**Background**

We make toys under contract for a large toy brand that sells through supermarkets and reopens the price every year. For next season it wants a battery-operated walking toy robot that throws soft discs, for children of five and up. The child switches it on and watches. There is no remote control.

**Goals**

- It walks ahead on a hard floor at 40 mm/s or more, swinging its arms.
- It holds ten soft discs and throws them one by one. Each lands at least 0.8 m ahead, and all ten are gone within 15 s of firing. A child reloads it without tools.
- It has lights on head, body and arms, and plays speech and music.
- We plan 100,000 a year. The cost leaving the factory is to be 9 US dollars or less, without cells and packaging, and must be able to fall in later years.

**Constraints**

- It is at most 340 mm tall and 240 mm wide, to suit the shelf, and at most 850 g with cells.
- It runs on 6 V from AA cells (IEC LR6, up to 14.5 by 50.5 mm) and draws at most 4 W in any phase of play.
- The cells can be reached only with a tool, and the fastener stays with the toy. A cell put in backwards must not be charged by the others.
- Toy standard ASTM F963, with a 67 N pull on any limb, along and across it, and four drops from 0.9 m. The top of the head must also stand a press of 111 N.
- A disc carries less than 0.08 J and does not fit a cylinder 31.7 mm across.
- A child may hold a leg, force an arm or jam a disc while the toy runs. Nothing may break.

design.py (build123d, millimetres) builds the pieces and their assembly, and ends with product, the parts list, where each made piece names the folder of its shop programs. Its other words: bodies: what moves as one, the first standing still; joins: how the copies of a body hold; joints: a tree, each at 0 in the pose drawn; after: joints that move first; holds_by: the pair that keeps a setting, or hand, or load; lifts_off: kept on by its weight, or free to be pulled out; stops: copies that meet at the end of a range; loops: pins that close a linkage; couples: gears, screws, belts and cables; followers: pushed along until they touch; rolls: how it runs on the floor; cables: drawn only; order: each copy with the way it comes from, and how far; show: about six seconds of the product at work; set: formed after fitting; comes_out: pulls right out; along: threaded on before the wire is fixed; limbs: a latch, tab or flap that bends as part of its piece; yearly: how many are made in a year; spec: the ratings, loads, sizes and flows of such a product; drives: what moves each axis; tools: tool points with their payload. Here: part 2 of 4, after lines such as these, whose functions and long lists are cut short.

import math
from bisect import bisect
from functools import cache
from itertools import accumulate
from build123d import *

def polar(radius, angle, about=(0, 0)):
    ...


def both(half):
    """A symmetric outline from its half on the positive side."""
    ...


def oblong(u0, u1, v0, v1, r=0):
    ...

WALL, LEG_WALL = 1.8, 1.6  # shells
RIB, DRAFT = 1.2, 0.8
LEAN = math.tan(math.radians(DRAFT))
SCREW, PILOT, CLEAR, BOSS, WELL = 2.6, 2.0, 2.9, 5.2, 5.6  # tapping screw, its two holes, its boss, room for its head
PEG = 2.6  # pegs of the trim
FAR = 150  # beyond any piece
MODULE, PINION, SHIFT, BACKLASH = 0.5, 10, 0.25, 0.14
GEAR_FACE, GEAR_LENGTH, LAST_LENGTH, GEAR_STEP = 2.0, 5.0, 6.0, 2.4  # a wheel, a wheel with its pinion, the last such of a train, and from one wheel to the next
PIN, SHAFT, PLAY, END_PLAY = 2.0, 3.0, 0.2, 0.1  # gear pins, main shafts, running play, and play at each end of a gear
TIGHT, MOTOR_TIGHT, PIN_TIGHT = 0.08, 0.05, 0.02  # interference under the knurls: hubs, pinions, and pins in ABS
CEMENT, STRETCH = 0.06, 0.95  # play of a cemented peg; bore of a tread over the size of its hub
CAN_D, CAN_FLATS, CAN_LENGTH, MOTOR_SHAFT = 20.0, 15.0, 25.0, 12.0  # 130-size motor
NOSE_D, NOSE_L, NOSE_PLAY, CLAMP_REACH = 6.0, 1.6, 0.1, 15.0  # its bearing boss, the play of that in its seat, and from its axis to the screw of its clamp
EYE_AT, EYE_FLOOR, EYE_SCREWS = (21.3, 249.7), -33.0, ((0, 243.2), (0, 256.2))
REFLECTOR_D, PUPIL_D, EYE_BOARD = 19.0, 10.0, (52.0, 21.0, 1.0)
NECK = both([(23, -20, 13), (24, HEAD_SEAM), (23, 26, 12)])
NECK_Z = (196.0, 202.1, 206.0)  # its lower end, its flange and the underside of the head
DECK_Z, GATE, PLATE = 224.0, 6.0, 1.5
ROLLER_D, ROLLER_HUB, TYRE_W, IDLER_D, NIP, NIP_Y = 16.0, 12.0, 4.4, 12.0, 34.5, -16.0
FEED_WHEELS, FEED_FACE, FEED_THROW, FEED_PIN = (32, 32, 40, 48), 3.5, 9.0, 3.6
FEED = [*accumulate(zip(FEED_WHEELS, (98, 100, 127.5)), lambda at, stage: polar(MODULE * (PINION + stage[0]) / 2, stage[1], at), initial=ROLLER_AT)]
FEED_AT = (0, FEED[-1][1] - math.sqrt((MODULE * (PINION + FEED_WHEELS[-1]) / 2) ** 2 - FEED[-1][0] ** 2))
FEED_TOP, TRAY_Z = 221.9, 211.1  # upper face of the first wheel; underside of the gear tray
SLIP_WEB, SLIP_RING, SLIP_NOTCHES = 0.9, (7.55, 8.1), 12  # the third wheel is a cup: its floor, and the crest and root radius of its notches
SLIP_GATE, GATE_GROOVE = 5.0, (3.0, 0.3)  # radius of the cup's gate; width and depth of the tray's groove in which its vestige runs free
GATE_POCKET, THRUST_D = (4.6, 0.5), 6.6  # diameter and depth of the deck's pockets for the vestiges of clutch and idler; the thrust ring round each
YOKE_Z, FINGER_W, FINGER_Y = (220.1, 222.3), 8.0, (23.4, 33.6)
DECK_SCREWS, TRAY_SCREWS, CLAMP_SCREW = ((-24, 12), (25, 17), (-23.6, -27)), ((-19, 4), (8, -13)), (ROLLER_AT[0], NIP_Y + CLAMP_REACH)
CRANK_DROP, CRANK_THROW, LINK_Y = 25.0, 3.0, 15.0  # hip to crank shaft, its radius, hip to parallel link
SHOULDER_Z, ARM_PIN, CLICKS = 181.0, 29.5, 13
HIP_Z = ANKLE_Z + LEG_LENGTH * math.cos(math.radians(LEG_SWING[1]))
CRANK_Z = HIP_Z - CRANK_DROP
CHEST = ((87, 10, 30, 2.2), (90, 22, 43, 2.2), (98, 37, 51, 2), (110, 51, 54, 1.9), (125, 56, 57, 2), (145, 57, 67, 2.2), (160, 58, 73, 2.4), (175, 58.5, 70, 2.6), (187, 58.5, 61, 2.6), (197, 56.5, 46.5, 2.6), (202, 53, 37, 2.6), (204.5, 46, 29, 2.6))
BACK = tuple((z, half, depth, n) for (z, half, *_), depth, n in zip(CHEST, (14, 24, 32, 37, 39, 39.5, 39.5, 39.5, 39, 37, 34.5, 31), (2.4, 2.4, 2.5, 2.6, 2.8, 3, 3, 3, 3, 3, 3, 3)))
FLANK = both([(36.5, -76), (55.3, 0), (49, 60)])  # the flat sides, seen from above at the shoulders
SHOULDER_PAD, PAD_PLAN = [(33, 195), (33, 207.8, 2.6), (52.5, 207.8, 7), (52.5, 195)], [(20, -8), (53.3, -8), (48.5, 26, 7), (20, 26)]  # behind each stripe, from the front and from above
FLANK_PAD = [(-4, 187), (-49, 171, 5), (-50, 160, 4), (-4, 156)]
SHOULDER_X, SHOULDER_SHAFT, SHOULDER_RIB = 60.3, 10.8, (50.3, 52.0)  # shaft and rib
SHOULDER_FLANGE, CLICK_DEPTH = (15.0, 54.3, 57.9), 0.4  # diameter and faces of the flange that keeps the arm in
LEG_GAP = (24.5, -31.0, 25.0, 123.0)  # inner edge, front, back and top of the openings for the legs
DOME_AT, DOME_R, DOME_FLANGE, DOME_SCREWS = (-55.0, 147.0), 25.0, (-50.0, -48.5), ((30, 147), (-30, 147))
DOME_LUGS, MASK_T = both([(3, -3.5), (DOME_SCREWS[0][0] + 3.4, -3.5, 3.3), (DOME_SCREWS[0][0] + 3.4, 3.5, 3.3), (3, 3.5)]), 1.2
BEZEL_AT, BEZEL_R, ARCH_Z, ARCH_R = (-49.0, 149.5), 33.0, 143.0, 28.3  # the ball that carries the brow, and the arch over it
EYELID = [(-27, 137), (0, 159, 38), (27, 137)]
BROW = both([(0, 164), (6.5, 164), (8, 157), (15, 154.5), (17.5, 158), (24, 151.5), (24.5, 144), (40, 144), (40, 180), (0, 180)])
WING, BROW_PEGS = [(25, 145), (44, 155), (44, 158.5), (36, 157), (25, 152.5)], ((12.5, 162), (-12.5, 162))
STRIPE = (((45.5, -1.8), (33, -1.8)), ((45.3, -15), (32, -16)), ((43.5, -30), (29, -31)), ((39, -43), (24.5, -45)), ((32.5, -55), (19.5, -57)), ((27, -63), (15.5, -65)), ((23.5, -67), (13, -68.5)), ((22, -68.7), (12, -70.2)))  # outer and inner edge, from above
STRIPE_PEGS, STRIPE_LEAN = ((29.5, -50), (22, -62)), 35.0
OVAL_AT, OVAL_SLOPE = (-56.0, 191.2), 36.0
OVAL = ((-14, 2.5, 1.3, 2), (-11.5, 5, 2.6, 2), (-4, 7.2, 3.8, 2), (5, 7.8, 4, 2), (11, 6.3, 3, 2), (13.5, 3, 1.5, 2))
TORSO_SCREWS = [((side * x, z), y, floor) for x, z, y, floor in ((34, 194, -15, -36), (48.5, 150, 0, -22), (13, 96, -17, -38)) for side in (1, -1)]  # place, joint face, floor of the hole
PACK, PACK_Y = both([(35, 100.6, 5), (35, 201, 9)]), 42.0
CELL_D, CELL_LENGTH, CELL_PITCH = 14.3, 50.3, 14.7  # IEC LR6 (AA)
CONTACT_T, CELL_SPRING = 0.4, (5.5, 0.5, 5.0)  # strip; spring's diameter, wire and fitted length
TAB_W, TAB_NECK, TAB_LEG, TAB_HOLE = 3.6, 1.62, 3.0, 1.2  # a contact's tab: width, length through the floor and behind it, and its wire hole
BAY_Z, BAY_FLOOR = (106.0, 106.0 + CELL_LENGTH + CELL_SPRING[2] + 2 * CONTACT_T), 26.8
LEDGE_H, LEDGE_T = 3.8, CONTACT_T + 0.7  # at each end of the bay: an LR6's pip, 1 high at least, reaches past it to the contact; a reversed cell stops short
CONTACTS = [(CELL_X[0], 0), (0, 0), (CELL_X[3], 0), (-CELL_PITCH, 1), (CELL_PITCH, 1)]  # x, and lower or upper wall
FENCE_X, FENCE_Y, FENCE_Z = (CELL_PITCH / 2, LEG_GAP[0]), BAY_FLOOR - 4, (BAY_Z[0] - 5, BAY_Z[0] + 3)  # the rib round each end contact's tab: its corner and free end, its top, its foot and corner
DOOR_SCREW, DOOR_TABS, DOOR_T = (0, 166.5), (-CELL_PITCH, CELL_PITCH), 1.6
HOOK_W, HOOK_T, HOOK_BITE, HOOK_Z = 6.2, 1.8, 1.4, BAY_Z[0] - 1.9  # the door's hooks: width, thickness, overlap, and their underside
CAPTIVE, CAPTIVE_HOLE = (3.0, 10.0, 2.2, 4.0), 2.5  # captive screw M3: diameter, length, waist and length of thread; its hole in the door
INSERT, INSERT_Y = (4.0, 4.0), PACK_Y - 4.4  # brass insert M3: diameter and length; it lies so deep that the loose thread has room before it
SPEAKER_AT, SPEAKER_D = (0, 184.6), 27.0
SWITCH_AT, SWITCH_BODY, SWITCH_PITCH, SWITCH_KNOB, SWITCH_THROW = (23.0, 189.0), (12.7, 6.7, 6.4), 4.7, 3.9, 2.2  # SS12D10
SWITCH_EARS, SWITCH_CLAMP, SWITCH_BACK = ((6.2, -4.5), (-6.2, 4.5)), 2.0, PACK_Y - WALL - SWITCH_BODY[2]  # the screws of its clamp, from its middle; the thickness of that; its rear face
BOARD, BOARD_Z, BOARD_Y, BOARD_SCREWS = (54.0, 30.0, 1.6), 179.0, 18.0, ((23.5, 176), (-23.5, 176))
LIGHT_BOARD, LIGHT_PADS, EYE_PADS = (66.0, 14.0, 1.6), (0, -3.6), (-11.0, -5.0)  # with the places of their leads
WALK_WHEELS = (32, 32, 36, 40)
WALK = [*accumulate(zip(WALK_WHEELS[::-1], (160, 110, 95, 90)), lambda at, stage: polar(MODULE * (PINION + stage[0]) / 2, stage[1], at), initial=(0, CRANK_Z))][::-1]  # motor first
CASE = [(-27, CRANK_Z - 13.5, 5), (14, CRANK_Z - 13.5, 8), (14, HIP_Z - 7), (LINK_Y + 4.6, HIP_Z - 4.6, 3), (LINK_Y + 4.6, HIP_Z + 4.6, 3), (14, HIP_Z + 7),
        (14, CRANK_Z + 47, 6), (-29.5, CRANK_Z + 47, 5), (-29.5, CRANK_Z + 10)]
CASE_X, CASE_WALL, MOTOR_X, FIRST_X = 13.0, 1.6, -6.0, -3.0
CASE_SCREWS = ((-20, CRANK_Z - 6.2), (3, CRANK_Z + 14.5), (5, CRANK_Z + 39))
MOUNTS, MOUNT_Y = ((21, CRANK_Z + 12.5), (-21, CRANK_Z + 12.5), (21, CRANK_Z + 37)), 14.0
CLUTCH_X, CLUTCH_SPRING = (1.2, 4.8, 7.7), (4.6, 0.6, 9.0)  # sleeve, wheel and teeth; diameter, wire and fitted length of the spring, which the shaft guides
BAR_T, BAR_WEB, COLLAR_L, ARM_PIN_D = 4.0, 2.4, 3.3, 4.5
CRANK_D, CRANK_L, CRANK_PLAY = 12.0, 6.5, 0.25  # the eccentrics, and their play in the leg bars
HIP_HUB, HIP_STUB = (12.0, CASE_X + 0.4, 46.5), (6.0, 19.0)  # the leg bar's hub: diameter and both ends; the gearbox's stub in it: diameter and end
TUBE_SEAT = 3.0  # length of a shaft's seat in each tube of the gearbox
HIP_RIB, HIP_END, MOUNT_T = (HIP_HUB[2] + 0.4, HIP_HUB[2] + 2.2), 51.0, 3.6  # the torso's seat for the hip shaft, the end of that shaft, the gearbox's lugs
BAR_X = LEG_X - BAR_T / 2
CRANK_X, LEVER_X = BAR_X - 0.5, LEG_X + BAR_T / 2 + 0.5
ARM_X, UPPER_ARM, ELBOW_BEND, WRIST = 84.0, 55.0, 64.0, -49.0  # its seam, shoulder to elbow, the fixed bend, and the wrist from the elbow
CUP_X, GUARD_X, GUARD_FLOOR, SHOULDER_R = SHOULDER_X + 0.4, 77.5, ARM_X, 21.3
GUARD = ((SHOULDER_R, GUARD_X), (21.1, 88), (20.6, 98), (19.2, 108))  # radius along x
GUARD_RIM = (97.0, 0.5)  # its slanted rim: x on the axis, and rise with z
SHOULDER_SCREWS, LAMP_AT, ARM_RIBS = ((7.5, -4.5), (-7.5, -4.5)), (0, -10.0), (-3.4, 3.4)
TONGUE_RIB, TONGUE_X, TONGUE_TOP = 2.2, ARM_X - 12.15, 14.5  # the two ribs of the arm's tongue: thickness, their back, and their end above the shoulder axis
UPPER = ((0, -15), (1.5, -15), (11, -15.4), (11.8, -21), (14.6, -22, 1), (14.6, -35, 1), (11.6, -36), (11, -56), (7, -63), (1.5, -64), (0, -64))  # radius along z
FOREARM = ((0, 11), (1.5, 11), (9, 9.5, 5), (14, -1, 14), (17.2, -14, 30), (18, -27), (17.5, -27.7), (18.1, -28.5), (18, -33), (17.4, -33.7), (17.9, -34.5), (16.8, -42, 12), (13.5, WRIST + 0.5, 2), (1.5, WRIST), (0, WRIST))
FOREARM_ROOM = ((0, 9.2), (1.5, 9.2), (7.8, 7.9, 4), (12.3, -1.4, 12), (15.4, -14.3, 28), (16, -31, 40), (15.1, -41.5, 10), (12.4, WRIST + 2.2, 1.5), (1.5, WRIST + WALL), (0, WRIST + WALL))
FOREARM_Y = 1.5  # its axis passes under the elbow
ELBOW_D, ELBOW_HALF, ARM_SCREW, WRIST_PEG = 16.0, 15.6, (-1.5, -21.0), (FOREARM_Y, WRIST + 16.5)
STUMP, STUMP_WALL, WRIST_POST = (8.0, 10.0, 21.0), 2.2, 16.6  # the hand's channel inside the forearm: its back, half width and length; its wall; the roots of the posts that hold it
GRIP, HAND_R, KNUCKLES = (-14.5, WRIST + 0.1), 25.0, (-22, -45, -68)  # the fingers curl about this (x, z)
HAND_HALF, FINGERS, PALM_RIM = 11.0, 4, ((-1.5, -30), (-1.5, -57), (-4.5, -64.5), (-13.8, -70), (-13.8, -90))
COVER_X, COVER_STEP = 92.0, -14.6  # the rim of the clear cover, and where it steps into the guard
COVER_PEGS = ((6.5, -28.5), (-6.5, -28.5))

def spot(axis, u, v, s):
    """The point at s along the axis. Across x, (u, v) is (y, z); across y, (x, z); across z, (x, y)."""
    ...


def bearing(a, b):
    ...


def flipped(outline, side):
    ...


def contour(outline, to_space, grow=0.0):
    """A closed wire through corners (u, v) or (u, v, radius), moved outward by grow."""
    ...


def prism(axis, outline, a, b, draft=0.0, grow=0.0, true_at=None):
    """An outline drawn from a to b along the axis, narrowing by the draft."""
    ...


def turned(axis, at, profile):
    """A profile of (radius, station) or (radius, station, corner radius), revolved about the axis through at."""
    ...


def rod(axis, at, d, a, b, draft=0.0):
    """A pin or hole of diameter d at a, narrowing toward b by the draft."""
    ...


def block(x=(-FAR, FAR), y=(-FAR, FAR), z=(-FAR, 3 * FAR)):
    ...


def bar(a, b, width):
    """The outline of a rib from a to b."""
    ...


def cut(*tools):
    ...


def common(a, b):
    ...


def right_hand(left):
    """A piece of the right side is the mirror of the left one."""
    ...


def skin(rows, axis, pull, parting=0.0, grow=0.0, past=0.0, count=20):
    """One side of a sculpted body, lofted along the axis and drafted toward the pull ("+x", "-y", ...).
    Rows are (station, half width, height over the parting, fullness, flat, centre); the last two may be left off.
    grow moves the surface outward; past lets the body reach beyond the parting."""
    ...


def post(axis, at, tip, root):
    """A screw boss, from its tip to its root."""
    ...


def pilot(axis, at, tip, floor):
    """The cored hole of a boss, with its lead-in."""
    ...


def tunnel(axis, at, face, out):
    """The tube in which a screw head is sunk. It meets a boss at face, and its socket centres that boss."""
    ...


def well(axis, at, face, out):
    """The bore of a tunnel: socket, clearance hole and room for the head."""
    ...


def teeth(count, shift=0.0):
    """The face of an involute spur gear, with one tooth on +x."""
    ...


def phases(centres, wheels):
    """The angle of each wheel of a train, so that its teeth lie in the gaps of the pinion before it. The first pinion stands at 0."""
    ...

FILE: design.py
def make_launch_roller():
    """The tyre's hub, with the pinion of the feed below it."""
    r = ROLLER_HUB / 2
    with BuildPart() as roller:
        with BuildSketch(Plane.XZ):
            Polygon((0, 0), (r + 0.7, 0), (r + 0.7, 0.8), (r, 0.8), (r - 4.2 * LEAN, 5), (r - 0.3, 5.3), (r - 1.2, 5.3), (r - 1.3, 1.4), (2.4, 1.4), (2.3, 5.3), (0, 5.3), align=None)
        revolve(axis=Axis.Z)
        extrude(teeth(PINION, SHIFT), -4.7, (0, 0, 1))
        Hole((PIN - MOTOR_TIGHT) / 2)
    return roller.part


def make_tyre(outer, inner, width):
    with BuildPart() as tyre:
        with BuildSketch(Plane.XZ) as section:
            Polygon((inner / 2, 0), (outer / 2, 0), (outer / 2, width), (inner / 2 - width * LEAN, width), align=None)
            fillet(section.vertices().group_by(Axis.X)[-1], 0.5)
        revolve(axis=Axis.Z)
    return tyre.part


def make_idler():
    r = IDLER_D / 2
    with BuildPart() as idler:
        with BuildSketch(Plane.XZ):
            Polygon((0, 0), (THRUST_D / 2, 0), (THRUST_D / 2, 0.3), (r, 0.3), (r - 0.05, 5.3), (r - 1.3, 5.3), (r - 1.4, 1.7), (2.4, 1.7), (2.3, 5.6), (0, 5.6), align=None)
        revolve(axis=Axis.Z)
        Hole((PIN + PLAY) / 2)
    return idler.part


def make_feed_wheel():
    """Its crank pin stands toward +y when the teeth are in mesh."""
    with BuildPart() as wheel:
        extrude(teeth(FEED_WHEELS[-1], -SHIFT).rotate(Axis.Z, phases([*FEED, FEED_AT], FEED_WHEELS)[-1]), FEED_FACE, (0, 0, 1))
        add(rod("z", (0, FEED_THROW), FEED_PIN, 1, YOKE_Z[1] - PLAY - feed_level(3)))
        Hole((PIN + 0.15) / 2)
    return wheel.part


def make_pusher():
    """Drawn fully back. The finger drives the lowest disc; the cross slot takes the crank pin."""
    y, reach = FEED_AT[1] + FEED_THROW, FEED_THROW + FEED_PIN / 2 + 0.3
    with BuildPart() as pusher:
        add(prism("z", both([(reach + 1.7, y - 4, 1), (reach + 1.7, y + 4, 1), (FINGER_W / 2 + 2, y + 6), (FINGER_W / 2 + 2, FINGER_Y[1])]), *YOKE_Z))
        add(prism("z", oblong(-FINGER_W / 2, FINGER_W / 2, y - 4, FINGER_Y[1]), YOKE_Z[1], DECK_Z - 0.1))
        add(common(prism("z", oblong(-FINGER_W / 2, FINGER_W / 2, *FINGER_Y), DECK_Z - 0.1, DECK_Z + 4.4, DRAFT), prism("x", [(0, 200), (0, DECK_Z + 4.2), (FINGER_Y[1] - 4, DECK_Z + 4.2), (FINGER_Y[1] + 1, DECK_Z + 1.5), (FINGER_Y[1] + 1, 200)], -10, 10)))
        cut(prism("z", oblong(-reach, reach, y - FEED_PIN / 2 - 0.1, y + FEED_PIN / 2 + 0.1, 1), YOKE_Z[0] - 1, YOKE_Z[1] + 0.2))
        cut(prism("z", oblong(-2.4, 2.4, FINGER_Y[0] + 2, FINGER_Y[1] - 3), YOKE_Z[0], DECK_Z + 2, 1))
    return pusher.part


def feed_level(k):
    """The underside of each wheel of the feed, but for the third that of the clutch in it. The third gear stands pinion up, and the crank wheel lies just under the pusher."""
    return (FEED_TOP - GEAR_FACE, FEED_TOP - GEAR_FACE - GEAR_STEP, YOKE_Z[0] - PLAY - LAST_LENGTH, YOKE_Z[0] - PLAY - FEED_FACE)[k]


def make_gear_tray():
    top = TRAY_Z + PLATE
    floor = top - GATE_GROOVE[1]
    heights = (FEED_TOP - GEAR_LENGTH, FEED_TOP - GEAR_STEP - GEAR_LENGTH, feed_level(2) - SLIP_WEB, feed_level(3))
    with BuildPart() as tray:
        add(prism("z", [(26.5, -9, 2), (25.5, 9, 2), (15, 21, 3), (3, 29, 1), (-3, 29, 1), (-23, 7, 3), (-23, 0, 3), (5, -17.5, 3), (12, -17, 3)], TRAY_Z, top))
        cut(rod("z", FEED[3], 2 * SLIP_GATE + GATE_GROOVE[0], floor, top, -1))
        add([rod("z", at, d, z - END_PLAY, floor, -1) for at, d, z in zip([*FEED[1:], FEED_AT], (4.4, 3.9, 7, 5.6), heights)])
        ramp = prism("x", [(25, TRAY_Z), (25, YOKE_Z[0] - 1.7), (27.3, YOKE_Z[0] - 0.4), (29, YOKE_Z[0] - 0.4), (29, TRAY_Z)], -5, 5)
        add(common(prism("z", oblong(-2.5, 2.5, 25.6, 27.9), top, YOKE_Z[0], 1), ramp))  # the pusher's tail rides up this
        cut(*(rod("z", at, PIN - PIN_TIGHT, TRAY_Z, 220) for at in (*FEED[1:], FEED_AT)), *(rod("z", at, CLEAR, TRAY_Z, top) for at in TRAY_SCREWS))
    return tray.part


# ================================================================ Torso
def ball(at, r):
    return Solid.make_sphere(r).rotate(Axis.Y, 90).rotate(Axis.X, 180).moved(Location((0, *at)))


def torso_side(way):
    return block(y=(0, way * FAR))


def chest(grow=0.0, past=0.0):
    return skin(CHEST, "z", "-y", 0.0, grow, past, 24)


@cache
def torso_form(way, grow=0.0, past=0.0):
    """The front (way -1) or back (way 1) of the torso with its flat sides, shoulder bosses, bezel and battery pack."""
    with BuildPart() as form:
        add(common(chest(grow, past) if way < 0 else skin(BACK, "z", "+y", 0.0, grow, past, 24), prism("z", FLANK, 80, 210, 2.5, grow, SHOULDER_Z)))
        profile = [(0, 40), (22.5 + grow, 40), (21.5 + grow, 55.8 + grow), (17.5 + grow, 56.8 + grow), (16.3 + grow, SHOULDER_X - 0.4 + grow), (4, SHOULDER_X + 0.05 + grow), (0, SHOULDER_X + 0.05 + grow)]
        add([common(turned("x", (0, SHOULDER_Z), [(r, side * x) for r, x in profile]), block(y=(-way * past, way * FAR))) for side in (1, -1)])
        if way < 0:
            add(common(ball(BEZEL_AT, BEZEL_R + grow), rod("y", (0, ARCH_Z), 2 * (ARCH_R + 1.5 + grow), -50, -90, 1).cut(prism("x", [(-40, 135 - grow), (-95, 137 - grow), (-95, 100), (-40, 100)], -40, 40))))
        else:
            add(prism("y", PACK, 15, PACK_Y + grow, 2, grow, PACK_Y))
            add([common(prism("y", flipped(SHOULDER_PAD, side), -past, 30, 1, grow, 0), prism("z", flipped(PAD_PLAN, side), 190, 212, grow=grow)) for side in (1, -1)])
    return form.part


def hood_room(grow=0.0):
    """The cone of the arch over the dome, with play."""
    return rod("y", (0, ARCH_Z), 2 * (ARCH_R + 6.15 + grow), -57, -85, 11)


def arch_hood(grow=0.0):
    ring = hood_room(grow - 0.15).cut(rod("y", (0, ARCH_Z), 2 * (ARCH_R - grow - 0.2), -56, -86, -1))
    return common(common(ring, ball(BEZEL_AT, BEZEL_R + 5.5 + grow)), prism("y", both([(20, 153), (45, 162), (45, 190)]), -50, -90, 1, grow))


def dome_window():
    return rod("y", (0, DOME_AT[1]), 2 * DOME_R + 0.3, -50, -90, -0.8).cut(prism("y", [*EYELID, (27, 180), (-27, 180)], -49, -91, 1))


def neck_hole():
    return prism("z", both([(23.2, -20.25, 13), (24.5, 0), (24.25, 9), (23.25, 26.25, 12)]), 198, 210)


def leg_gap(side, grow=0.0):
    x, front, back, top = LEG_GAP
    return prism("x", [(front, 80), (back, 80), (back, top - 1, 4), (0, top), (front, top - 1.5, 6)], side * (x - 3), side * 70, grow=grow).intersect(
        prism("z", flipped([(x + 1.5, front - 2), (x, 0), (x + 1, back + 2), (75, back + 2), (75, front - 2)], side), 70, 130, grow=grow)).solids()[0]


def shoulder_bore(side):
    return rod("x", (0, SHOULDER_Z), SHOULDER_SHAFT + 0.4, side * 48, side * 65, -DRAFT)


def torso_half(way, inside):
    """What both halves have: wall, collar, shoulder bearings and the openings."""
    with BuildPart() as half:
        add(torso_form(way))
        add(common(prism("z", NECK, 203, 207, grow=2.2), prism("y", oblong(-40, 40, 200, NECK_Z[2] - 0.15), 0, way * 40, 1)))
        ribs = [prism("y", flipped(oblong(*SHOULDER_RIB, SHOULDER_Z - 9, SHOULDER_Z + 9), side), 0, way * 26, -DRAFT) for side in (1, -1)]
        # seats for the hip shaft, each tied to the wall by a web that stops the shaft's end
        seats = [prism("y", flipped(outline, side), 0, way * 42, -DRAFT) for side in (1, -1) for outline in (oblong(*HIP_RIB, HIP_Z - 11, HIP_Z + 4), oblong(HIP_RIB[0] + 1, 60, HIP_Z - 0.6, HIP_Z + 0.6))]
        cut(torso_form(way, -WALL, 1).cut(*ribs, *seats, *inside))
        cut(*(rod("x", (0, HIP_Z), SHAFT + 0.15, side * 44, side * (HIP_END + 0.3)) for side in (1, -1)))
        cut(neck_hole(), leg_gap(1), leg_gap(-1), shoulder_bore(1), shoulder_bore(-1))
    return half.part


def on_chest(x, y):
    """The point of the chest above (x, y), and its normal."""
    return max(chest().find_intersection_points(Axis((x, y, 0), (0, 0, 1))), key=lambda hit: hit[0].Z)


def oval_place():
    return Location((0, *OVAL_AT), (OVAL_SLOPE, 0, 0))


def make_torso_front():
    with BuildPart() as front:
        add(torso_half(-1, [*(post("y", at, y, -60) for at, y, _ in TORSO_SCREWS), *(post("y", at, DOME_FLANGE[0], -70) for at in DOME_SCREWS)]))
        raised = [prism("y", both([(0, 91), (7, 91, 2), (11, 103)]), -30, -70, 1), rod("y", (0, DOME_AT[1]), 2 * DOME_R + 13, -45, -75, 1).cut(block(z=(135, 200)))]
        add([common(chest(0.9).cut(chest(-0.5)), r) for r in raised])
        add(common(chest(2.4).cut(chest(-0.8)), prism("y", both([(0, 99.5), (5, 100, 3), (2.5, 112.5, 2), (0, 112.6)]), -40, -70, 3, true_at=-55)))
        bezel = common(prism("y", both([(4.5, 179.5, 4), (12, 193, 10), (9, 200.5, 4)]), -30, -75, 1, true_at=-55), block(z=(-8, 0)).moved(oval_place()))
        pads = [common(prism("x", FLANK_PAD, side * 43, side * 56, 25, true_at=side * 46), prism("z", flipped([(30, -4), (53.6, -4), (45.3, -56), (30, -56)], side), 150, 195)) for side in (1, -1)]
        add([s for solid in (bezel, arch_hood(), *pads) for s in solid.cut(torso_form(-1, -0.6)).solids() if s.volume > 20])
        add([s for side in (1, -1) for s in prism("y", flipped(SHOULDER_PAD, side), 0, -1.4, 1).cut(torso_form(-1, -0.6)).solids()])
        cut(dome_window(), *(pilot("y", at, y, floor) for at, y, floor in TORSO_SCREWS), *(pilot("y", at, DOME_FLANGE[0], DOME_FLANGE[0] - 6.3) for at in DOME_SCREWS))
        # holes for the pegs of the trim
        slots = [(side * x, on_chest(x, y)[0].Z - 1.2, y) for x, y in STRIPE_PEGS for side in (1, -1)] + [(0, OVAL_AT[1] - 1.2, OVAL_AT[0])]
        cut(*(prism("y", oblong(x - PEG / 2 - 0.1, x + PEG / 2 + 0.1, z - 2.3, z + 2.9, 0.5), y + 12, y - 10, -0.8, true_at=y) for x, z, y in slots))
        cut(*(rod("y", at, PEG + 0.1, -70, -85) for at in BROW_PEGS))
    return front.part


def bay(grow=0.0):
    return prism("y", oblong(-2 * CELL_PITCH - 0.1, 2 * CELL_PITCH + 0.1, *BAY_Z, 1), BAY_FLOOR - grow, PACK_Y + 2, -1, grow, BAY_FLOOR)


def ledges():
    """One lies along each end wall of the bay, notched for the necks of the contacts."""
    half = TAB_W / 2 + 2 * PLAY
    notches = [prism("y", oblong(x - half, x + half, BAY_Z[upper] - 2, BAY_Z[upper] + 2), BAY_FLOOR - 2, PACK_Y, -1, true_at=BAY_FLOOR) for x, upper in CONTACTS]
    return [prism("y", oblong(-FAR, FAR, z - LEDGE_T, z + LEDGE_T), BAY_FLOOR + LEDGE_H, BAY_FLOOR - 1, -1).cut(*notches) for z in BAY_Z]


def door_slots(grow=0.0):
    return [prism("y", oblong(x - HOOK_W / 2 - 0.5, x + HOOK_W / 2 + 0.5, BAY_Z[0] - 2.6, BAY_Z[0] + 0.1), BAY_FLOOR - 3, PACK_Y - WALL, DRAFT, grow, PACK_Y) for x in DOOR_TABS]


def make_torso_back():
    inner, (sx, sz) = PACK_Y - WALL, SWITCH_AT
    switch, slot = ([(sx + u, sz + v) for u, v, _ in oblong(-w / 2, w / 2, -h / 2, h / 2)] for h, w in (SWITCH_BODY[:2], (SWITCH_KNOB + SWITCH_THROW, SWITCH_KNOB)))
    tubes = [tunnel("y", at, y, 50) for at, y, _ in TORSO_SCREWS]
    posts = [post("y", at, MOUNT_Y, BAY_FLOOR) for at in MOUNTS] + [post("y", at, BOARD_Y, PACK_Y) for at in BOARD_SCREWS]
    posts += [rod("y", DOOR_SCREW, 2 * INSERT[0] - 0.4, INSERT_Y - INSERT[1], PACK_Y, -DRAFT), *(post("y", (sx + u, sz + v), SWITCH_BACK, PACK_Y) for u, v in SWITCH_EARS)]
    seats = [rod("y", SPEAKER_AT, SPEAKER_D + 2.6, inner - 2.5, PACK_Y).cut(rod("y", SPEAKER_AT, SPEAKER_D + 0.2, inner - 3, inner)),
             prism("y", switch, inner - 3, PACK_Y, grow=RIB + 0.1).cut(prism("y", switch, inner - 4, inner, grow=0.1))]
    # an arm that is turned by hand meets these before its wires wind up
    stops = [prism("y", flipped(oblong(SHOULDER_RIB[1] - 0.5, 62, SHOULDER_Z - 1.2, SHOULDER_Z + 1.2), side), SHOULDER_FLANGE[0] / 2 + 0.7, 26, -DRAFT) for side in (1, -1)]
    # these fence in the tabs of the end contacts, so that no pin pushed through a leg's opening joins two poles
    (corner, end), (foot, knee) = FENCE_X, FENCE_Z
    fence = [(corner, foot), (corner + RIB, foot), (corner + RIB, knee), (end, knee), (end, knee + RIB), (corner, knee + RIB)]
    fences = [prism("y", flipped(fence, side), FENCE_Y, PACK_Y, -DRAFT) for side in (1, -1)]
    with BuildPart() as back:
        add(torso_half(1, [*tubes, *posts, *seats, *stops, *fences, bay(1.6)]))
        add([common(t, torso_side(-1)) for t in tubes])
        cut(bay().cut(*ledges()), *door_slots(), *(well("y", at, y, 50) for at, y, _ in TORSO_SCREWS))
        cut(*(pilot("y", at, MOUNT_Y, BAY_FLOOR - 2) for at in MOUNTS), *(pilot("y", at, BOARD_Y, inner - 2) for at in BOARD_SCREWS), *(pilot("y", (sx + u, sz + v), SWITCH_BACK, inner + 0.5) for u, v in SWITCH_EARS))
        # the door's hooks pass two notches; its screw pulls the insert against a shoulder
        cut(*(block((x - HOOK_W / 2 - 0.3, x + HOOK_W / 2 + 0.3), (inner - 0.1, PACK_Y + 1), (HOOK_Z - 0.1, BAY_Z[0] + 0.1)) for x in DOOR_TABS))
        cut(rod("y", DOOR_SCREW, CAPTIVE[0] + 0.2, INSERT_Y, PACK_Y + 1, -DRAFT), rod("y", DOOR_SCREW, INSERT[0], INSERT_Y - INSERT[1] - 1, INSERT_Y))
        # sound slots, the switch's slot, and slits for the tabs of the contacts
        cut(*(prism("y", oblong(-half, half, SPEAKER_AT[1] + dz - 0.9, SPEAKER_AT[1] + dz + 0.9, 0.8), inner - 1, PACK_Y + 1) for dz, half in ((-8, 7), (-4, 10), (0, 11), (4, 10), (8, 7))))
        cut(prism("y", slot, inner - 1, PACK_Y + 1, grow=PLAY))
        cut(*(block((x - 2.05, x + 2.05), (BAY_FLOOR - 3, BAY_FLOOR + 0.01), (BAY_Z[upper], BAY_Z[upper] + (-1 if upper else 1))) for x, upper in CONTACTS))
    return back.part


def stripe_bead():
    """A crowned band along the chest, sunk into it."""
    wires = []
    for outer, inner in STRIPE:
        (a, na), (b, nb) = on_chest(*outer), on_chest(*inner)
        up = (na + nb).normalized()
        up = (up - (b - a).normalized() * up.dot((b - a).normalized())).normalized()
        points = [a + (b - a) * t + up * h for t, h in ((-0.05, -1.6), (0.01, 0.8), (0.17, 2.9), (0.5, 3.5), (0.83, 2.9), (0.99, 0.8), (1.05, -1.6))]
        wires.append(Wire([Edge.make_spline(points, parameters=[0, 1, 2.4, 4.2, 6, 7.4, 8.4]), Edge.make_line(points[-1], points[0])]))
    return Solid.make_loft(wires)


@cache
def make_chest_stripe(side):
    with BuildPart() as stripe:
        if side < 0:
            add(right_hand(make_chest_stripe(1)))
        else:
            add(stripe_bead())
            cut(chest(0.04, 2), hood_room())
            add([rod("z", (0, 0), PEG, 1.2, -2.6, 1).moved(Location(on_chest(*at)[0], (STRIPE_LEAN, 0, 0))) for at in STRIPE_PEGS])
    return stripe.part


def make_chest_oval():
    with BuildPart() as oval:
        add(skin(OVAL, "y", "+z", count=14))
        cut(prism("z", oblong(-4, 4, -7, 8.5, 3.5), -1, 1.7, 8))
        add(rod("z", (0, 0), PEG, 2, -2, 1))
    return oval.part


def brow_seat():
    return ball(BEZEL_AT, BEZEL_R + 0.04)


def make_dome_brow():
    with BuildPart() as brow:
        add(common(common(ball(BEZEL_AT, BEZEL_R + 2.4), prism("y", BROW, -60, -90, 1, true_at=-76)), rod("y", (0, ARCH_Z), 2 * ARCH_R - 0.6, -60, -90, 0.8)))
        add([common(chest(5.5).cut(chest(1.5)), prism("y", flipped(WING, side), -45, -80, 1, true_at=-64)) for side in (1, -1)])
        cut(brow_seat(), arch_hood(0.15))
        add([rod("y", at, PEG, -78.4, -74) for at in BROW_PEGS])
    return brow.part


def facets(radius, count):
    """A ball of flat, mostly six-sided faces: the tangent planes at points on a golden spiral about y."""
    ways = [Vector(r * math.cos(k * 2.39996), y, r * math.sin(k * 2.39996)) for k in range(count) for y in [-1 + (2 * k + 1) / count] for r in [math.sqrt(1 - y * y)]]
    ways = [w for w in ways if w.Y < -0.06]
    corners = []
    for a in ways:
        near = [w for w in ways if 0.9 < w.dot(a) < 0.9999]
        for k, b in enumerate(near):
            for c in near[k + 1:]:
                if abs(det := a.dot(b.cross(c))) > 1e-3:
                    p = (b.cross(c) + c.cross(a) + a.cross(b)) * (radius / det)
                    if p.length < 1.05 * radius and all(p.dot(w) < radius + 1e-7 for w in near):
                        corners.append(p)
    return list({tuple(round(v, 7) for v in p): p for p in corners}.values())


def dome_room(grow=0.0):
    r = DOME_R - 2 + grow
    return turned("y", (0, 0), [(0, -r), (r, -r, r - 1), (r + 0.5, 8), (0, 8)])


def make_dome():
    """Its own origin is the centre of the ball."""
    front, back = (y - DOME_AT[0] for y in DOME_FLANGE)
    r = DOME_R - 0.35
    with BuildPart() as dome:
        ConvexPolyhedron([*(p for p in facets(r, 230) if p.Y < -2.5), *(spot("y", *polar(DOME_R - 0.1, 12 * k), front) for k in range(30))], align=Align.NONE)
        add(prism("y", DOME_LUGS, front, back))
        add(rod("y", (0, 0), 2 * DOME_R + 0.4, front, back))
        cut(dome_room())
        cut(*(rod("y", (x, 0), CLEAR, front - 1, back + 1) for x, _ in DOME_SCREWS))
    return dome.part


def make_lamp_mask():
    """The black floor of the dome; it keeps the light out of the white shell."""
    with BuildPart() as mask:
        with BuildSketch():
            Circle(DOME_R)
            add(Face(contour(DOME_LUGS, Vector)))
            RectangleRounded(28, 11.5, 2, mode=Mode.SUBTRACT)
            with Locations(*((x, 0) for x, _ in DOME_SCREWS)):
                Circle(CLEAR / 2, mode=Mode.SUBTRACT)
        extrude(amount=MASK_T)
    return mask.part


def door_windows(y):
    """The notch in the door over each hook, from y outward."""
    return [block((x - HOOK_W / 2 - 0.2, x + HOOK_W / 2 + 0.2), (y, PACK_Y + 2), (HOOK_Z - 4, HOOK_Z)) for x in DOOR_TABS]


def make_battery_door():
    half, behind = 2 * CELL_PITCH + 2, PACK_Y - WALL - 0.2
    hook = [(PACK_Y, HOOK_Z), (behind, HOOK_Z, 0.2), (behind, HOOK_Z - HOOK_BITE), (behind - 1.4, HOOK_Z - HOOK_BITE, 0.4), (behind - 1.4, HOOK_Z + HOOK_T, 0.6), (PACK_Y, HOOK_Z + HOOK_T)]
    with BuildPart() as door:
        add(prism("y", both([(half, HOOK_Z - 1, 3), (half, BAY_Z[1] + 1.5, 3), (6, BAY_Z[1] + 1.5), (4, DOOR_SCREW[1] + 4, 3)]), PACK_Y, PACK_Y + DOOR_T, 2))
        add([prism("x", hook, x - HOOK_W / 2, x + HOOK_W / 2) for x in DOOR_TABS])
        cut(*door_windows(PACK_Y), rod("y", DOOR_SCREW, CAPTIVE_HOLE, PACK_Y - 1, PACK_Y + 3))
    return door.part


def make_captive_screw():
    """Its thread is driven through the door once; then the waist turns freely in the hole and the screw stays with the door."""
    d, length, waist, thread = CAPTIVE
    with BuildPart() as screw:
        add(turned("z", (0, 0), [(0, -length), (d / 2 - 0.35, -length), (d / 2, 0.35 - length), (d / 2, thread - length), (waist / 2, thread - length), (waist / 2, 0), (2.8, 0), (2.8, 1.1), (1.6, 2.4), (0, 2.4)]))
        with Locations((0, 0, 2.4)):
            Box(2.8, 0.7, 2.8, mode=Mode.SUBTRACT)
            Box(0.7, 2.8, 2.8, mode=Mode.SUBTRACT)
    return screw.part


def make_insert():
    with BuildPart() as insert:
        Cylinder(INSERT[0] / 2, INSERT[1], align=(Align.CENTER, Align.CENTER, Align.MAX))
        Hole(CAPTIVE[0] / 2)
    return insert.part


def make_switch_clamp():
    """It lies behind the switch and takes the push of a thumb; the terminals pass its slot."""
    with BuildPart() as clamp:
        with BuildSketch():
            RectangleRounded(SWITCH_BODY[1] + 1.5, SWITCH_BODY[0] + 2.5, 2)
            for ear in SWITCH_EARS:
                with Locations((ear[0] - math.copysign(2, ear[0]), ear[1])):
                    SlotCenterToCenter(4, BOSS + 0.4)
            with Locations(*SWITCH_EARS):
                Circle(CLEAR / 2, mode=Mode.SUBTRACT)
            RectangleRounded(2.2, 2 * SWITCH_PITCH + 1.8, 0.5, mode=Mode.SUBTRACT)
        extrude(amount=SWITCH_CLAMP)
    return clamp.part


def contact_outline(cells, tab):
    """A plate across one cell or two, which stands on the ledge. Its tab passes the floor of the bay, which lies at v = 0."""
    half = 5 + (cells - 1) * CELL_PITCH / 2
    return both([(TAB_W / 2, -tab), (TAB_W / 2, LEDGE_H), (half, LEDGE_H, 0.5), (half, 11.5, 1.5)])


def make_contact(cells):
    """As it is after fitting, with its tab bent over behind the floor."""
    inner, outer = -TAB_NECK, -TAB_NECK - CONTACT_T
    with BuildPart() as contact:
        add(prism("z", contact_outline(cells, 1), 0, CONTACT_T))
        add(prism("x", [(-1, 0), (inner, 0), (inner, -TAB_LEG), (outer, -TAB_LEG), (outer, CONTACT_T, CONTACT_T), (-1, CONTACT_T)], -TAB_W / 2, TAB_W / 2))
        cut(rod("y", (0, TAB_HOLE - TAB_LEG), TAB_HOLE, inner, outer))
    return contact.part


def make_spring(outer, wire, length):
    with BuildPart() as spring:
        with BuildSketch():
            Circle(outer / 2)
            Circle(outer / 2 - wire, mode=Mode.SUBTRACT)
        extrude(amount=length)
    return spring.part


def make_cell():
    with BuildPart() as cell:
        add(turned("z", (0, 0), [(0, 0), (CELL_D / 2, 0, 0.5), (CELL_D / 2, CELL_LENGTH - 1.2, 0.5), (2.55, CELL_LENGTH - 1.2), (2.55, CELL_LENGTH), (0, CELL_LENGTH)]))
    return cell.part


def make_speaker():
    with BuildPart() as speaker:
        r = SPEAKER_D / 2
        add(turned("z", (0, 0), [(0, 1.6), (4, 1.6), (r - 1.5, 0.4), (r - 1.5, 0), (r, 0), (r, 2.4), (8, 3.4), (7, 3.4), (7, 5.5), (0, 5.5)]))
    return speaker.part


def make_switch():
    with BuildPart() as switch:
        Box(*SWITCH_BODY, align=(Align.CENTER, Align.CENTER, Align.MAX))
        with Locations(*((k * SWITCH_PITCH, 0, -SWITCH_BODY[2]) for k in (-1, 0, 1))):
            Box(0.8, 1.3, 5, align=(Align.CENTER, Align.CENTER, Align.MAX))
        Box(SWITCH_KNOB + SWITCH_THROW + 0.1, SWITCH_KNOB + 0.1, 2.5, align=(Align.CENTER, Align.CENTER, Align.MAX), mode=Mode.SUBTRACT)
    return switch.part


def make_switch_knob():
    with BuildPart() as knob:
        with Locations((0, 0, 1.3)):
            Box(SWITCH_KNOB, SWITCH_KNOB, 7.5)
    return knob.part


def make_board(size, holes):
    with BuildPart() as board:
        with BuildSketch():
            RectangleRounded(*size[:2], 2)
            with Locations(*holes):
                Circle(CLEAR / 2, mode=Mode.SUBTRACT)
        extrude(amount=size[2])
    return board.part


def make_main_board():
    return make_board(BOARD, tuple((x, z - BOARD_Z) for x, z in BOARD_SCREWS))

def make_light_board():
    return make_board(LIGHT_BOARD, tuple((x, 0) for x, _ in DOME_SCREWS))


def make_eye_board():
    return make_board(EYE_BOARD, tuple((x, z - EYE_AT[1]) for x, z in EYE_SCREWS))


def make_screw(length):
    with BuildPart() as screw:
        add(turned("z", (0, 0), [(0, -length), (0.25, -length), (SCREW / 2, 2.08 - length), (SCREW / 2, 0), (2.45, 0), (2.45, 1.25), (1.65, 2.16), (0, 2.16)]))
        with Locations((0, 0, 2.16)):
            Box(2.6, 0.6, 2.2, mode=Mode.SUBTRACT)
            Box(0.6, 2.6, 2.2, mode=Mode.SUBTRACT)
    return screw.part


# ================================================================ Walking gear
def case_axles():
    """Crank, hip and link shafts, each with the end of its tube, and that tube's diameter and bore there. Only the crank shaft turns."""
    return ((0, CRANK_Z), CRANK_X - 0.3, 7.0, SHAFT + 0.15), ((0, HIP_Z), HIP_STUB[1], HIP_STUB[0], SHAFT - PIN_TIGHT), ((LINK_Y, HIP_Z), BAR_X - 0.3, 6.4, SHAFT - PIN_TIGHT)


def gussets(at, angle, reach, root, tip):
    """Two ribs that brace a tube of the gearbox."""
    return common(prism("x", bar(polar(-reach, angle, at), polar(reach, angle, at), 2.8), root, tip, DRAFT), turned("x", at, [(0, root), (reach - 0.5, root), (2, tip), (0, tip)]))


def motor_pod(grow, floor):
    """The recess in the outside of the case that keeps the motor from turning."""
    y, z = WALK[0]
    return prism("x", oblong(y - CAN_D / 2, y + CAN_D / 2, z - CAN_FLATS / 2, z + CAN_FLATS / 2, 4), floor, -CASE_X - 1, -DRAFT, grow)


def make_gearbox(side):
    """One half of the case. The right half (side -1) holds the motor."""
    floor, outer = side * (CASE_X - CASE_WALL), side * CASE_X
    faces = [FIRST_X + k * GEAR_STEP for k in range(3)]
    tips = [x + length + END_PLAY if side > 0 else x - END_PLAY for x, length in zip(faces, (GEAR_LENGTH, GEAR_LENGTH, LAST_LENGTH))]
    (my, mz), tail = WALK[0], MOTOR_X - CAN_LENGTH
    with BuildPart() as case:
        add([prism("x", outline, 0, outer, 1) for outline in (CASE, oblong(13, LINK_Y + 1.2, HIP_Z - 9.6, HIP_Z + 9.6))])
        for x, z in MOUNTS:
            if x * side > 0:
                add(prism("x", oblong(MOUNT_Y - MOUNT_T, MOUNT_Y - 0.05, z - 5.5, z + 5.5), 0, x + side * 3.5, DRAFT, true_at=x))
                cut(prism("y", flipped([(abs(x) - CLEAR / 2, z - CLEAR / 2, 1.4), (30, z - CLEAR / 2 - 0.2), (30, z + CLEAR / 2 + 0.2), (abs(x) - CLEAR / 2, z + CLEAR / 2, 1.4)], side), MOUNT_Y - MOUNT_T - 1, MOUNT_Y + 1))
        cut(prism("x", CASE, -side, floor, 1, -CASE_WALL, 0))
        add([rod("x", at, 4.2, tip, floor, -0.8) for at, tip in zip(WALK[1:4], tips)])
        if side < 0:  # half of the second boss gives way to the first wheel
            cut(prism("x", bar(polar(0.3, bearing(WALK[2], WALK[1]), WALK[2]), polar(3, bearing(WALK[2], WALK[1]), WALK[2]), 6), faces[0] - 0.4, faces[1], -DRAFT))
        add([rod("x", at, d, side * tip, floor, -1) for at, tip, d, _ in case_axles()])
        add([gussets((0, CRANK_Z), 0, 13.9, outer, side * (CRANK_X - 1)), gussets((LINK_Y - 0.3, HIP_Z), 90, 9.5, outer, side * (BAR_X - 1))])
        add([post("x", at, 0, floor) if side > 0 else tunnel("x", at, 0, floor) for at in CASE_SCREWS])
        if side < 0:  # the motor's nose sits in a bulkhead, and a clamp presses it home
            bulkhead = prism("x", oblong(-40, my + CAN_D / 2 + CASE_WALL, mz - CAN_FLATS / 2 - CASE_WALL, mz + 20, 5.5), MOTOR_X + NOSE_L, floor - 0.5, -DRAFT)
            add([common(bulkhead, prism("x", CASE, 0, outer, 1, -0.5)), post("x", (my + CLAMP_REACH, mz), tail, outer)])
            cut(motor_pod(0.1, MOTOR_X), rod("x", WALK[0], NOSE_D + NOSE_PLAY, MOTOR_X - 1, 0), pilot("x", (my + CLAMP_REACH, mz), tail, outer - 0.5))
        cut(*(rod("x", at, PIN + 0.06, side * 10.3, tip - side, -0.6) for at, tip in zip(WALK[1:4], tips)))
        cut(*(turned("x", at, [(0, side * tip), (bore / 2 + 0.3, side * tip), (bore / 2, side * (tip - 0.3)), (bore / 2, side * (tip - TUBE_SEAT)), (bore / 2 + 0.012 * (tip - CASE_X) + 0.05, floor), (0, floor)]) for at, tip, _, bore in case_axles()))
        cut(*(pilot("x", at, 0, floor) if side > 0 else well("x", at, 0, outer - 1) for at in CASE_SCREWS))
    return case.part


def make_pinion():
    with BuildPart() as pinion:
        extrude(teeth(PINION, SHIFT), GEAR_LENGTH, (0, 0, 1))
        Hole((PIN - MOTOR_TIGHT) / 2)
    return pinion.part


def clutch_teeth(z, way, turn):
    """Six ramped dogs on a face at z."""
    dog = prism("x", [(-1.05, z), (1.05, z), (0.62, z + way * 0.75), (-0.62, z + way * 0.75)], 4.2, 5.6)
    return [dog.rotate(Axis.Z, turn + 60 * k) for k in range(6)]


def make_clutch_wheel():
    sleeve, face, top = (x - CLUTCH_X[1] for x in CLUTCH_X)
    with BuildPart() as wheel:
        extrude(teeth(WALK_WHEELS[-1], -SHIFT), top, (0, 0, 1))
        add([rod("z", (0, 0), 5.5, face, sleeve, 1), *clutch_teeth(top, 1, 0)])
        Hole((SHAFT + 0.15) / 2)
    return wheel.part


def make_clutch_hub():
    """The wheel's dogs sit in six notches of its face."""
    length = CASE_X - CASE_WALL - 0.3 - CLUTCH_X[2]
    with BuildPart() as hub:
        add(turned("z", (0, 0), [(0, 0), (5.4, 0), (5.4, 2), (3, 2), (2.95, length), (0, length)]))
        notch = prism("x", [(-1.1, 0), (1.1, 0), (0.6, 0.87), (-0.6, 0.87)], 4, 6)
        cut(*(notch.rotate(Axis.Z, 60 * k) for k in range(6)))
        Hole((SHAFT - TIGHT) / 2)
    return hub.part


def make_collar():
    with BuildPart() as collar:
        Cylinder(3.05, COLLAR_L, align=(Align.CENTER, Align.CENTER, Align.MIN))
        Hole((SHAFT - TIGHT) / 2)
        chamfer(collar.edges().filter_by(GeomType.CIRCLE).group_by(SortBy.RADIUS)[0], 0.3)
    return collar.part


def make_crank():
    """An eccentric. The shaft runs right through it, so that a forced leg bears on the shaft next to its bearing."""
    r, bore = CRANK_D / 2, (SHAFT - TIGHT) / 2
    with BuildPart() as crank:
        add(turned("z", (CRANK_THROW, 0), [(0, 0), (r, 0), (r, CRANK_L - 1.5), (r - 0.5, CRANK_L), (0, CRANK_L)]))
        cut(turned("z", (0, 0), [(0, 0), (bore + 0.3, 0), (bore, 0.3), (bore, CRANK_L), (0, CRANK_L)]), rod("z", (CRANK_THROW + 2.2, 0), 3.8, CRANK_L, 1.8, 1))
    return crank.part


def click_teeth(less=0.0):
    """The section of the shoulder shaft's end, with one tooth toward -v."""
    r = (SHOULDER_SHAFT - less) / 2
    return [polar(r - CLICK_DEPTH * (k % 2), 180 * k / CLICKS - 90) for k in range(2 * CLICKS)]


def make_arm_lever():
    """Its slit collar sits on the teeth of the shoulder shaft. If the arm is forced, it spreads and clicks to the next tooth."""
    reach, length = SHOULDER_Z - HIP_Z - ARM_PIN, SHOULDER_RIB[0] - 0.3 - LEVER_X
    with BuildPart() as lever:
        add(rod("z", (0, 0), SHOULDER_SHAFT + 4.4, 0, length, 1))
        add(prism("z", both([(4.8, -reach - 6, 3.5), (5.8, -3)]), 0, 2.5))
        with BuildSketch():
            with Locations((0, -reach - 0.3)):
                SlotOverall(ARM_PIN_D + 2, ARM_PIN_D + 0.2, rotation=90)
        extrude(amount=3, mode=Mode.SUBTRACT)
        cut(prism("z", click_teeth(TIGHT), length, 0, 0.6), prism("z", oblong(-0.6, 0.6, 3, 10), 0, length, -1))
    return lever.part


# ================================================================ Arms
def elbow():
    return Location((ARM_X, 0, -UPPER_ARM), (-ELBOW_BEND, 0, 0))


def forearm_at(at):
    """A place on the forearm, in the arm's (y, z)."""
    return tuple((elbow() * Location((0, *at))).position)[1:]


def arm_notch():
    """Where the upper arm leaves the shoulder."""
    return prism("x", oblong(-12.4, 12.4, -30, -14.6), ARM_X - 12.3, 115, -1)


def make_shoulder_cup():
    r, start, (flange, inner, outer) = SHOULDER_SHAFT / 2 + 0.05, SHOULDER_RIB[0] - 0.1, SHOULDER_FLANGE
    shaft = [(0, start), (r, start), (r + 0.05, inner), (flange / 2 - 0.1, inner), (flange / 2, outer - 0.1), (r + 0.1, outer), (r + 0.1, CUP_X - 0.2)]
    with BuildPart() as cup:
        add(turned("x", (0, 0), [*shaft, (16.5, CUP_X), (20, CUP_X + 4.5, 3), (SHOULDER_R - 0.2, GUARD_X), (SHOULDER_R - 1.9, GUARD_X), (18.3, CUP_X + 5.2, 2), (15.6, CUP_X + WALL), (0, CUP_X + WALL)]))
        pad = turned("x", (0, 0), [(16, CUP_X + 0.8), (18.6, CUP_X + 0.8), (20.8, CUP_X + 4.6, 2), (20.9, GUARD_X - 1), (19.9, GUARD_X - 1), (18.9, CUP_X + 4.5)])
        add([common(pad, prism("x", bar((0, 0), polar(25, angle), 4.4), GUARD_X, CUP_X, 1)) for angle in (-26, 206)])
        # teeth for the lever, the lug that meets the torso's stop, and a bore that passes the lamp's plug
        add([prism("x", click_teeth(), start, LEVER_X, 0.6), prism("x", oblong(-3, 3, -11.5, -5), outer - 0.1, inner, 1)])
        cut(rod("x", (0, 0), 7.4, LEVER_X, CUP_X + WALL, -DRAFT))
        add([post("x", at, ARM_X - 2, CUP_X + 1) for at in SHOULDER_SCREWS])
        # the ribs of the arm's tongue lie on this seat above the screws, and on the edge of the notch below them
        add(prism("x", oblong(-6, 6, TONGUE_TOP - 2, TONGUE_TOP - 2 + RIB), TONGUE_X - 0.05, CUP_X + 1, -DRAFT))
        cut(arm_notch(), *(pilot("x", at, ARM_X - 2, CUP_X + WALL) for at in SHOULDER_SCREWS))
    return cup.part


def guard_ball(grow=0.0, start=GUARD_X):
    (r0, x0), (r1, x1), (r2, x2), (r3, x3) = GUARD
    return turned("x", (0, 0), [(0, start), (r0 + grow + 0.02 * (x0 - start), start), (r1 + grow, x1, 40), (r2 + grow, x2, 40), (r3 + grow, x3), (0, x3)])


def beyond_rim(shift=0.0):
    return prism("y", [(GUARD_RIM[0] + shift + GUARD_RIM[1] * z, z) for z in (-40, 40)] + [(140, 40), (140, -40)], -40, 40)


def arm_tabs(grow=0.0):
    """Two tabs of the outer arm half, which the guard holds down."""
    return [prism("x", oblong(y - 2, y + 2, -16.5, -12.4), ARM_X - 5 * grow, ARM_X + 1.6 + grow, grow=grow) for y in (-6, 6)]


def louvres(side):
    """Two slanted grooves in each cheek of the guard."""
    return [prism("y", [(x, -3), (x + 1.9, -3), (x + 9.4, 12), (x + 7.5, 12)], side * 10, side * 30, -1, true_at=side * 20).cut(guard_ball(-0.7)) for x in (83.5, 87.5)]


def make_shoulder_guard():
    with BuildPart() as guard:
        add(guard_ball())
        cut(beyond_rim(), rod("x", (0, 0), 2 * SHOULDER_R - 3.8, GUARD_X, GUARD_FLOOR, 2))
        cut(turned("x", (0, 0), [(0, GUARD_FLOOR + WALL), (16.7, GUARD_FLOOR + WALL, 2), (17.1, 110), (0, 110)]), prism("x", oblong(-12.3, 12.3, -30, -8.5), GUARD_FLOOR + WALL, 115, -1))
        add([common(tab, block(x=(GUARD_FLOOR + 1, FAR))) for tab in arm_tabs(1.5)])
        cut(*arm_tabs(0.1), arm_notch(), *louvres(1), *louvres(-1), rod("x", LAMP_AT, 3.15, ARM_X - 1, ARM_X + 3), *(rod("x", at, CLEAR, ARM_X - 1, ARM_X + 3) for at in SHOULDER_SCREWS))
    return guard.part


def trim_seat(grow=0.0):
    """Cup and guard, with room for glue."""
    cup = [(0, 60), (20.1 + grow, 60), (20.15 + grow, CUP_X + 4.5), (SHOULDER_R + 0.05 + grow, GUARD_X - 2), (SHOULDER_R + 0.05 + grow, GUARD_X), (0, GUARD_X)]
    return turned("x", (0, 0), cup).fuse(guard_ball(0.05 + grow))


def make_shoulder_trim():
    """A ribbed saddle over cup and guard."""
    with BuildPart() as trim:
        add(turned("x", (0, 0), [(10, 66), (21.6, 66), (23.1, 76, 40), (23.2, 88, 40), (21.6, 100), (10, 100)]))
        add([turned("x", (0, 0), [(20, x - 2), (r - 0.6, x - 1.7), (r + 0.8, x, 1.2), (r - 0.6, x + 1.7), (20, x + 2)]) for x, r in ((74, 22.8), (78.5, 23.1), (83, 23.2), (87.5, 23))])
        cut(trim_seat())
        add(prism("z", [(66.5, -12.5, 3), (83, -13), (86, -15), (96, -13.5, 3), (99.5, 0, 20), (96, 13.5, 3), (86, 15), (83, 13), (66.5, 12.5, 3)], 10, 30, 1), mode=Mode.INTERSECT)
    return trim.part


def arm_form(room=False):
    """Upper arm, elbow and forearm, or the room inside them."""
    w = WALL * room
    upper = [(0, -15 - w), (1.5, -15 - w), (11 - w, -15.4 - w), (11.8 - w, -21 - w), (14.6 - w, -22 - w), (14.6 - w, -35 + w), (11.6 - w, -36 + w), (11 - w, -56), (6.2, -61.4), (1.5, -62.2), (0, -62.2)] if room else UPPER
    caps = [(0, w - ELBOW_HALF), (ELBOW_D / 2 - 3.2, w - ELBOW_HALF), (ELBOW_D / 2 - 2.6, w + 0.7 - ELBOW_HALF), (ELBOW_D / 2 - w, w + 1.6 - ELBOW_HALF, 0 if room else 1.5), (ELBOW_D / 2 + 0.6 - w, 0)]
    caps += [(r, -x, *rest) for r, x, *rest in caps[-2::-1]]
    return turned("z", (ARM_X, 0), upper).fuse(turned("z", (0, FOREARM_Y), FOREARM_ROOM if room else FOREARM).moved(elbow()), turned("x", (0, 0), caps).moved(elbow()))


def stump(grow=0.0):
    """The section of the hand's channel, across the forearm."""
    back, half, _ = STUMP
    return [(PALM_RIM[0][0] - grow, -half - grow), (back + grow, 0.2 - half - grow, 4 + grow), (back + grow, half - 0.2 + grow, 4 + grow), (PALM_RIM[0][0] - grow, half + grow)]


def wrist_slot(grow=0.0):
    """The channel's edges lie on the inner half; its back and sides have play."""
    (_, first), *back, (_, last) = stump(0.1 + grow)
    edge = PALM_RIM[0][0] - 0.02 - grow
    return prism("z", [(edge, first), (0, first - 0.05), *back, (0, last + 0.05), (edge, last)], WRIST + 5, WRIST - 4).moved(elbow() * Location((0, FOREARM_Y, 0)))


def lamp_slot(grow=0.0):
    return block((ARM_X - 2, ARM_X), (-1.2 - grow, 1.2 + grow), (LAMP_AT[1], TONGUE_TOP + 1))


def arm_half(way, inside):
    with BuildPart() as half:
        add(common(arm_form(), block(x=(ARM_X, ARM_X + way * 30))))
        band, (top, bottom) = UPPER[4][0], (UPPER[4][1], UPPER[5][1])
        add(common(rod("z", (ARM_X, 0), 2 * band + 1.2, top - 1.2, bottom + 1.2), block(x=(ARM_X, ARM_X + (7 if way > 0 else -4)))))  # the raised panel of the upper arm
        cut(arm_form(True).cut(*inside), wrist_slot())
    return half.part


@cache
def make_arm_outer(side):
    screw, peg = forearm_at(ARM_SCREW), forearm_at(WRIST_PEG)
    with BuildPart() as arm:
        if side < 0:
            add(right_hand(make_arm_outer(1)))
        else:
            add(arm_half(1, [post("x", screw, ARM_X, 110)]))
            add([*arm_tabs(), rod("x", peg, 5.6, ARM_X + STUMP[0] + 0.05, ARM_X + WRIST_POST, -1)])
            cut(pilot("x", screw, ARM_X, ARM_X + 13), rod("x", peg, 3.05, ARM_X + STUMP[0], ARM_X + 13.5, 0.8), *(rod("x", at, PEG + CEMENT, ARM_X + 8, 110) for at in COVER_PEGS))
    return arm.part


@cache
def make_arm_inner(side):
    screw, peg = forearm_at(ARM_SCREW), forearm_at(WRIST_PEG)
    with BuildPart() as arm:
        if side < 0:
            add(right_hand(make_arm_inner(1)))
        else:
            ribs = [prism("x", oblong(y - 0.7, y + 0.7, -34, -15), ARM_X, 60, -DRAFT) for y in ARM_RIBS]
            add(arm_half(-1, [tunnel("x", screw, ARM_X, 60), *ribs]))
            seat = ARM_X + STUMP[0] - STUMP_WALL - 0.05
            add([common(tunnel("x", screw, ARM_X, 60), block(x=(ARM_X, FAR))), rod("x", peg, 3.9, seat, ARM_X - WRIST_POST, -0.6), rod("x", peg, 2.95, seat, ARM_X + 12, 0.6)])
            # a cross rib braces that post and backs the edges of the hand's channel
            rib = prism("x", oblong(FOREARM_Y - STUMP[1] - 0.5, FOREARM_Y + STUMP[1] + 0.5, WRIST_PEG[1] - RIB / 2, WRIST_PEG[1] + RIB / 2), PALM_RIM[0][0] - 0.02, -20, -DRAFT)
            add(common(rib, rod("z", (0, FOREARM_Y), 2 * WRIST_POST + 0.4, WRIST, 0)).moved(elbow()))
            # the ribbed tongue that the shoulder clamps
            add([prism("x", oblong(y - TONGUE_RIB / 2, y + TONGUE_RIB / 2, UPPER[4][1] - 0.5, TONGUE_TOP), ARM_X - 2, TONGUE_X, DRAFT).cut(arm_form(True)) for y in ARM_RIBS])
            add(prism("x", both([(9.5, -16.2), (11, -8), (11, -1, 3), (5.5, TONGUE_TOP + 0.5)]), ARM_X, ARM_X - 2))
            cut(well("x", screw, ARM_X, 60), *(rod("x", at, CLEAR, ARM_X - 3, ARM_X + 1) for at in SHOULDER_SCREWS))
            # the lamp's seat is open to one side, so that the lamp goes in with its lead and plug
            cut(rod("x", LAMP_AT, 4, ARM_X - 1, ARM_X + 1), rod("x", LAMP_AT, 3.2, ARM_X - 3, ARM_X), lamp_slot())
    return arm.part


def cover_form(grow=0.0):
    """Two troughs: one rises into the guard, one lies over the upper arm."""
    high = prism("x", both([(11.8, -27), (11.8, -2, 3), (6, 3, 3)]), GUARD_FLOOR + WALL + 0.05 + 2 * grow, 99 + grow, 9, grow, GUARD_FLOOR + WALL)
    low = prism("x", both([(6.5, -47, 3), (13.4, -36), (13.4, -19)]), COVER_X + 2 * grow, 101.3 + grow, 20, grow, COVER_X)
    return high.fuse(low)


def cover_seat(grow=0.0):
    """The upper arm, with play."""
    return turned("z", (ARM_X, 0), [(r + (0.15 + grow) * bool(r), z + math.copysign(0.15 + grow, z + 30), *rest) for r, z, *rest in UPPER])


def make_arm_cover():
    stud = lambda x, y, z: Solid.make_loft([contour([polar(r, 60 * k, (y, z)) for k in range(6)], lambda u, v, s=s: spot("x", u, v, s)) for r, s in ((1.6, x - 0.2), (0.4, x + 0.9))], ruled=True)
    with BuildPart() as cover:
        add(cover_form())
        add([stud(99, 3.3 * (k - 2 + row % 2 / 2), -3.2 - 2.9 * row) for row in range(6) for k in range(5 - row % 2)])
        add([stud(101.3, 3.3 * (k - (n - 1) / 2), -24.6 - 2.9 * row) for row, n in enumerate((5, 4, 5, 4, 3, 2)) for k in range(n)])
        cut(cover_form(-1.4))
        cut(cover_seat(), block(x=(ARM_X, COVER_X), z=(-60, COVER_STEP)))
        add([rod("x", at, PEG, 100.5, ARM_X + 10.5) for at in COVER_PEGS])
    return cover.part


def hand_section(angle, radius, groove, room=False):
    """A cut across the four fingers, or across the palm's hollow, on a ray from the middle of the grip."""
    pitch = 2 * HAND_HALF / FINGERS
    back = [(HAND_HALF + 0.3, 0, 2.2), (pitch + 0.9, 0, 1.2), (pitch, -groove), (pitch - 0.9, 0, 1.2), (0.9, 0, 1.2), (0, -groove)]
    outline = both([(HAND_HALF - 1.4, -13), (HAND_HALF - 1.7, 0, 3)] if room else [(HAND_HALF + 0.8, -12), *back])

    def to_space(y, out):
        x, z = polar(radius + out, angle, GRIP)
        return Vector(x, FOREARM_Y + y * (1 - 0.0018 * x), z)
    return contour(outline, to_space)


def hand_form():
    """The back of the hand, with a crease at each knuckle."""
    sections = [hand_section(-1.5, HAND_R - 1.5, 0.1), hand_section(-7, HAND_R, 0.1)]
    for angle in KNUCKLES:
        sections += [hand_section(angle + turn, HAND_R + rise, 1.0) for turn, rise in ((1.8, 0.6), (0, 0.3), (-1.8, 0.6))]
    return Solid.make_loft([*sections, hand_section(-90, HAND_R + 0.4, 1.0)], ruled=True)


def palm_room():
    return Solid.make_loft([hand_section(angle, HAND_R - 3, 0, True) for angle in (-11.5, *KNUCKLES, -91)], ruled=True)
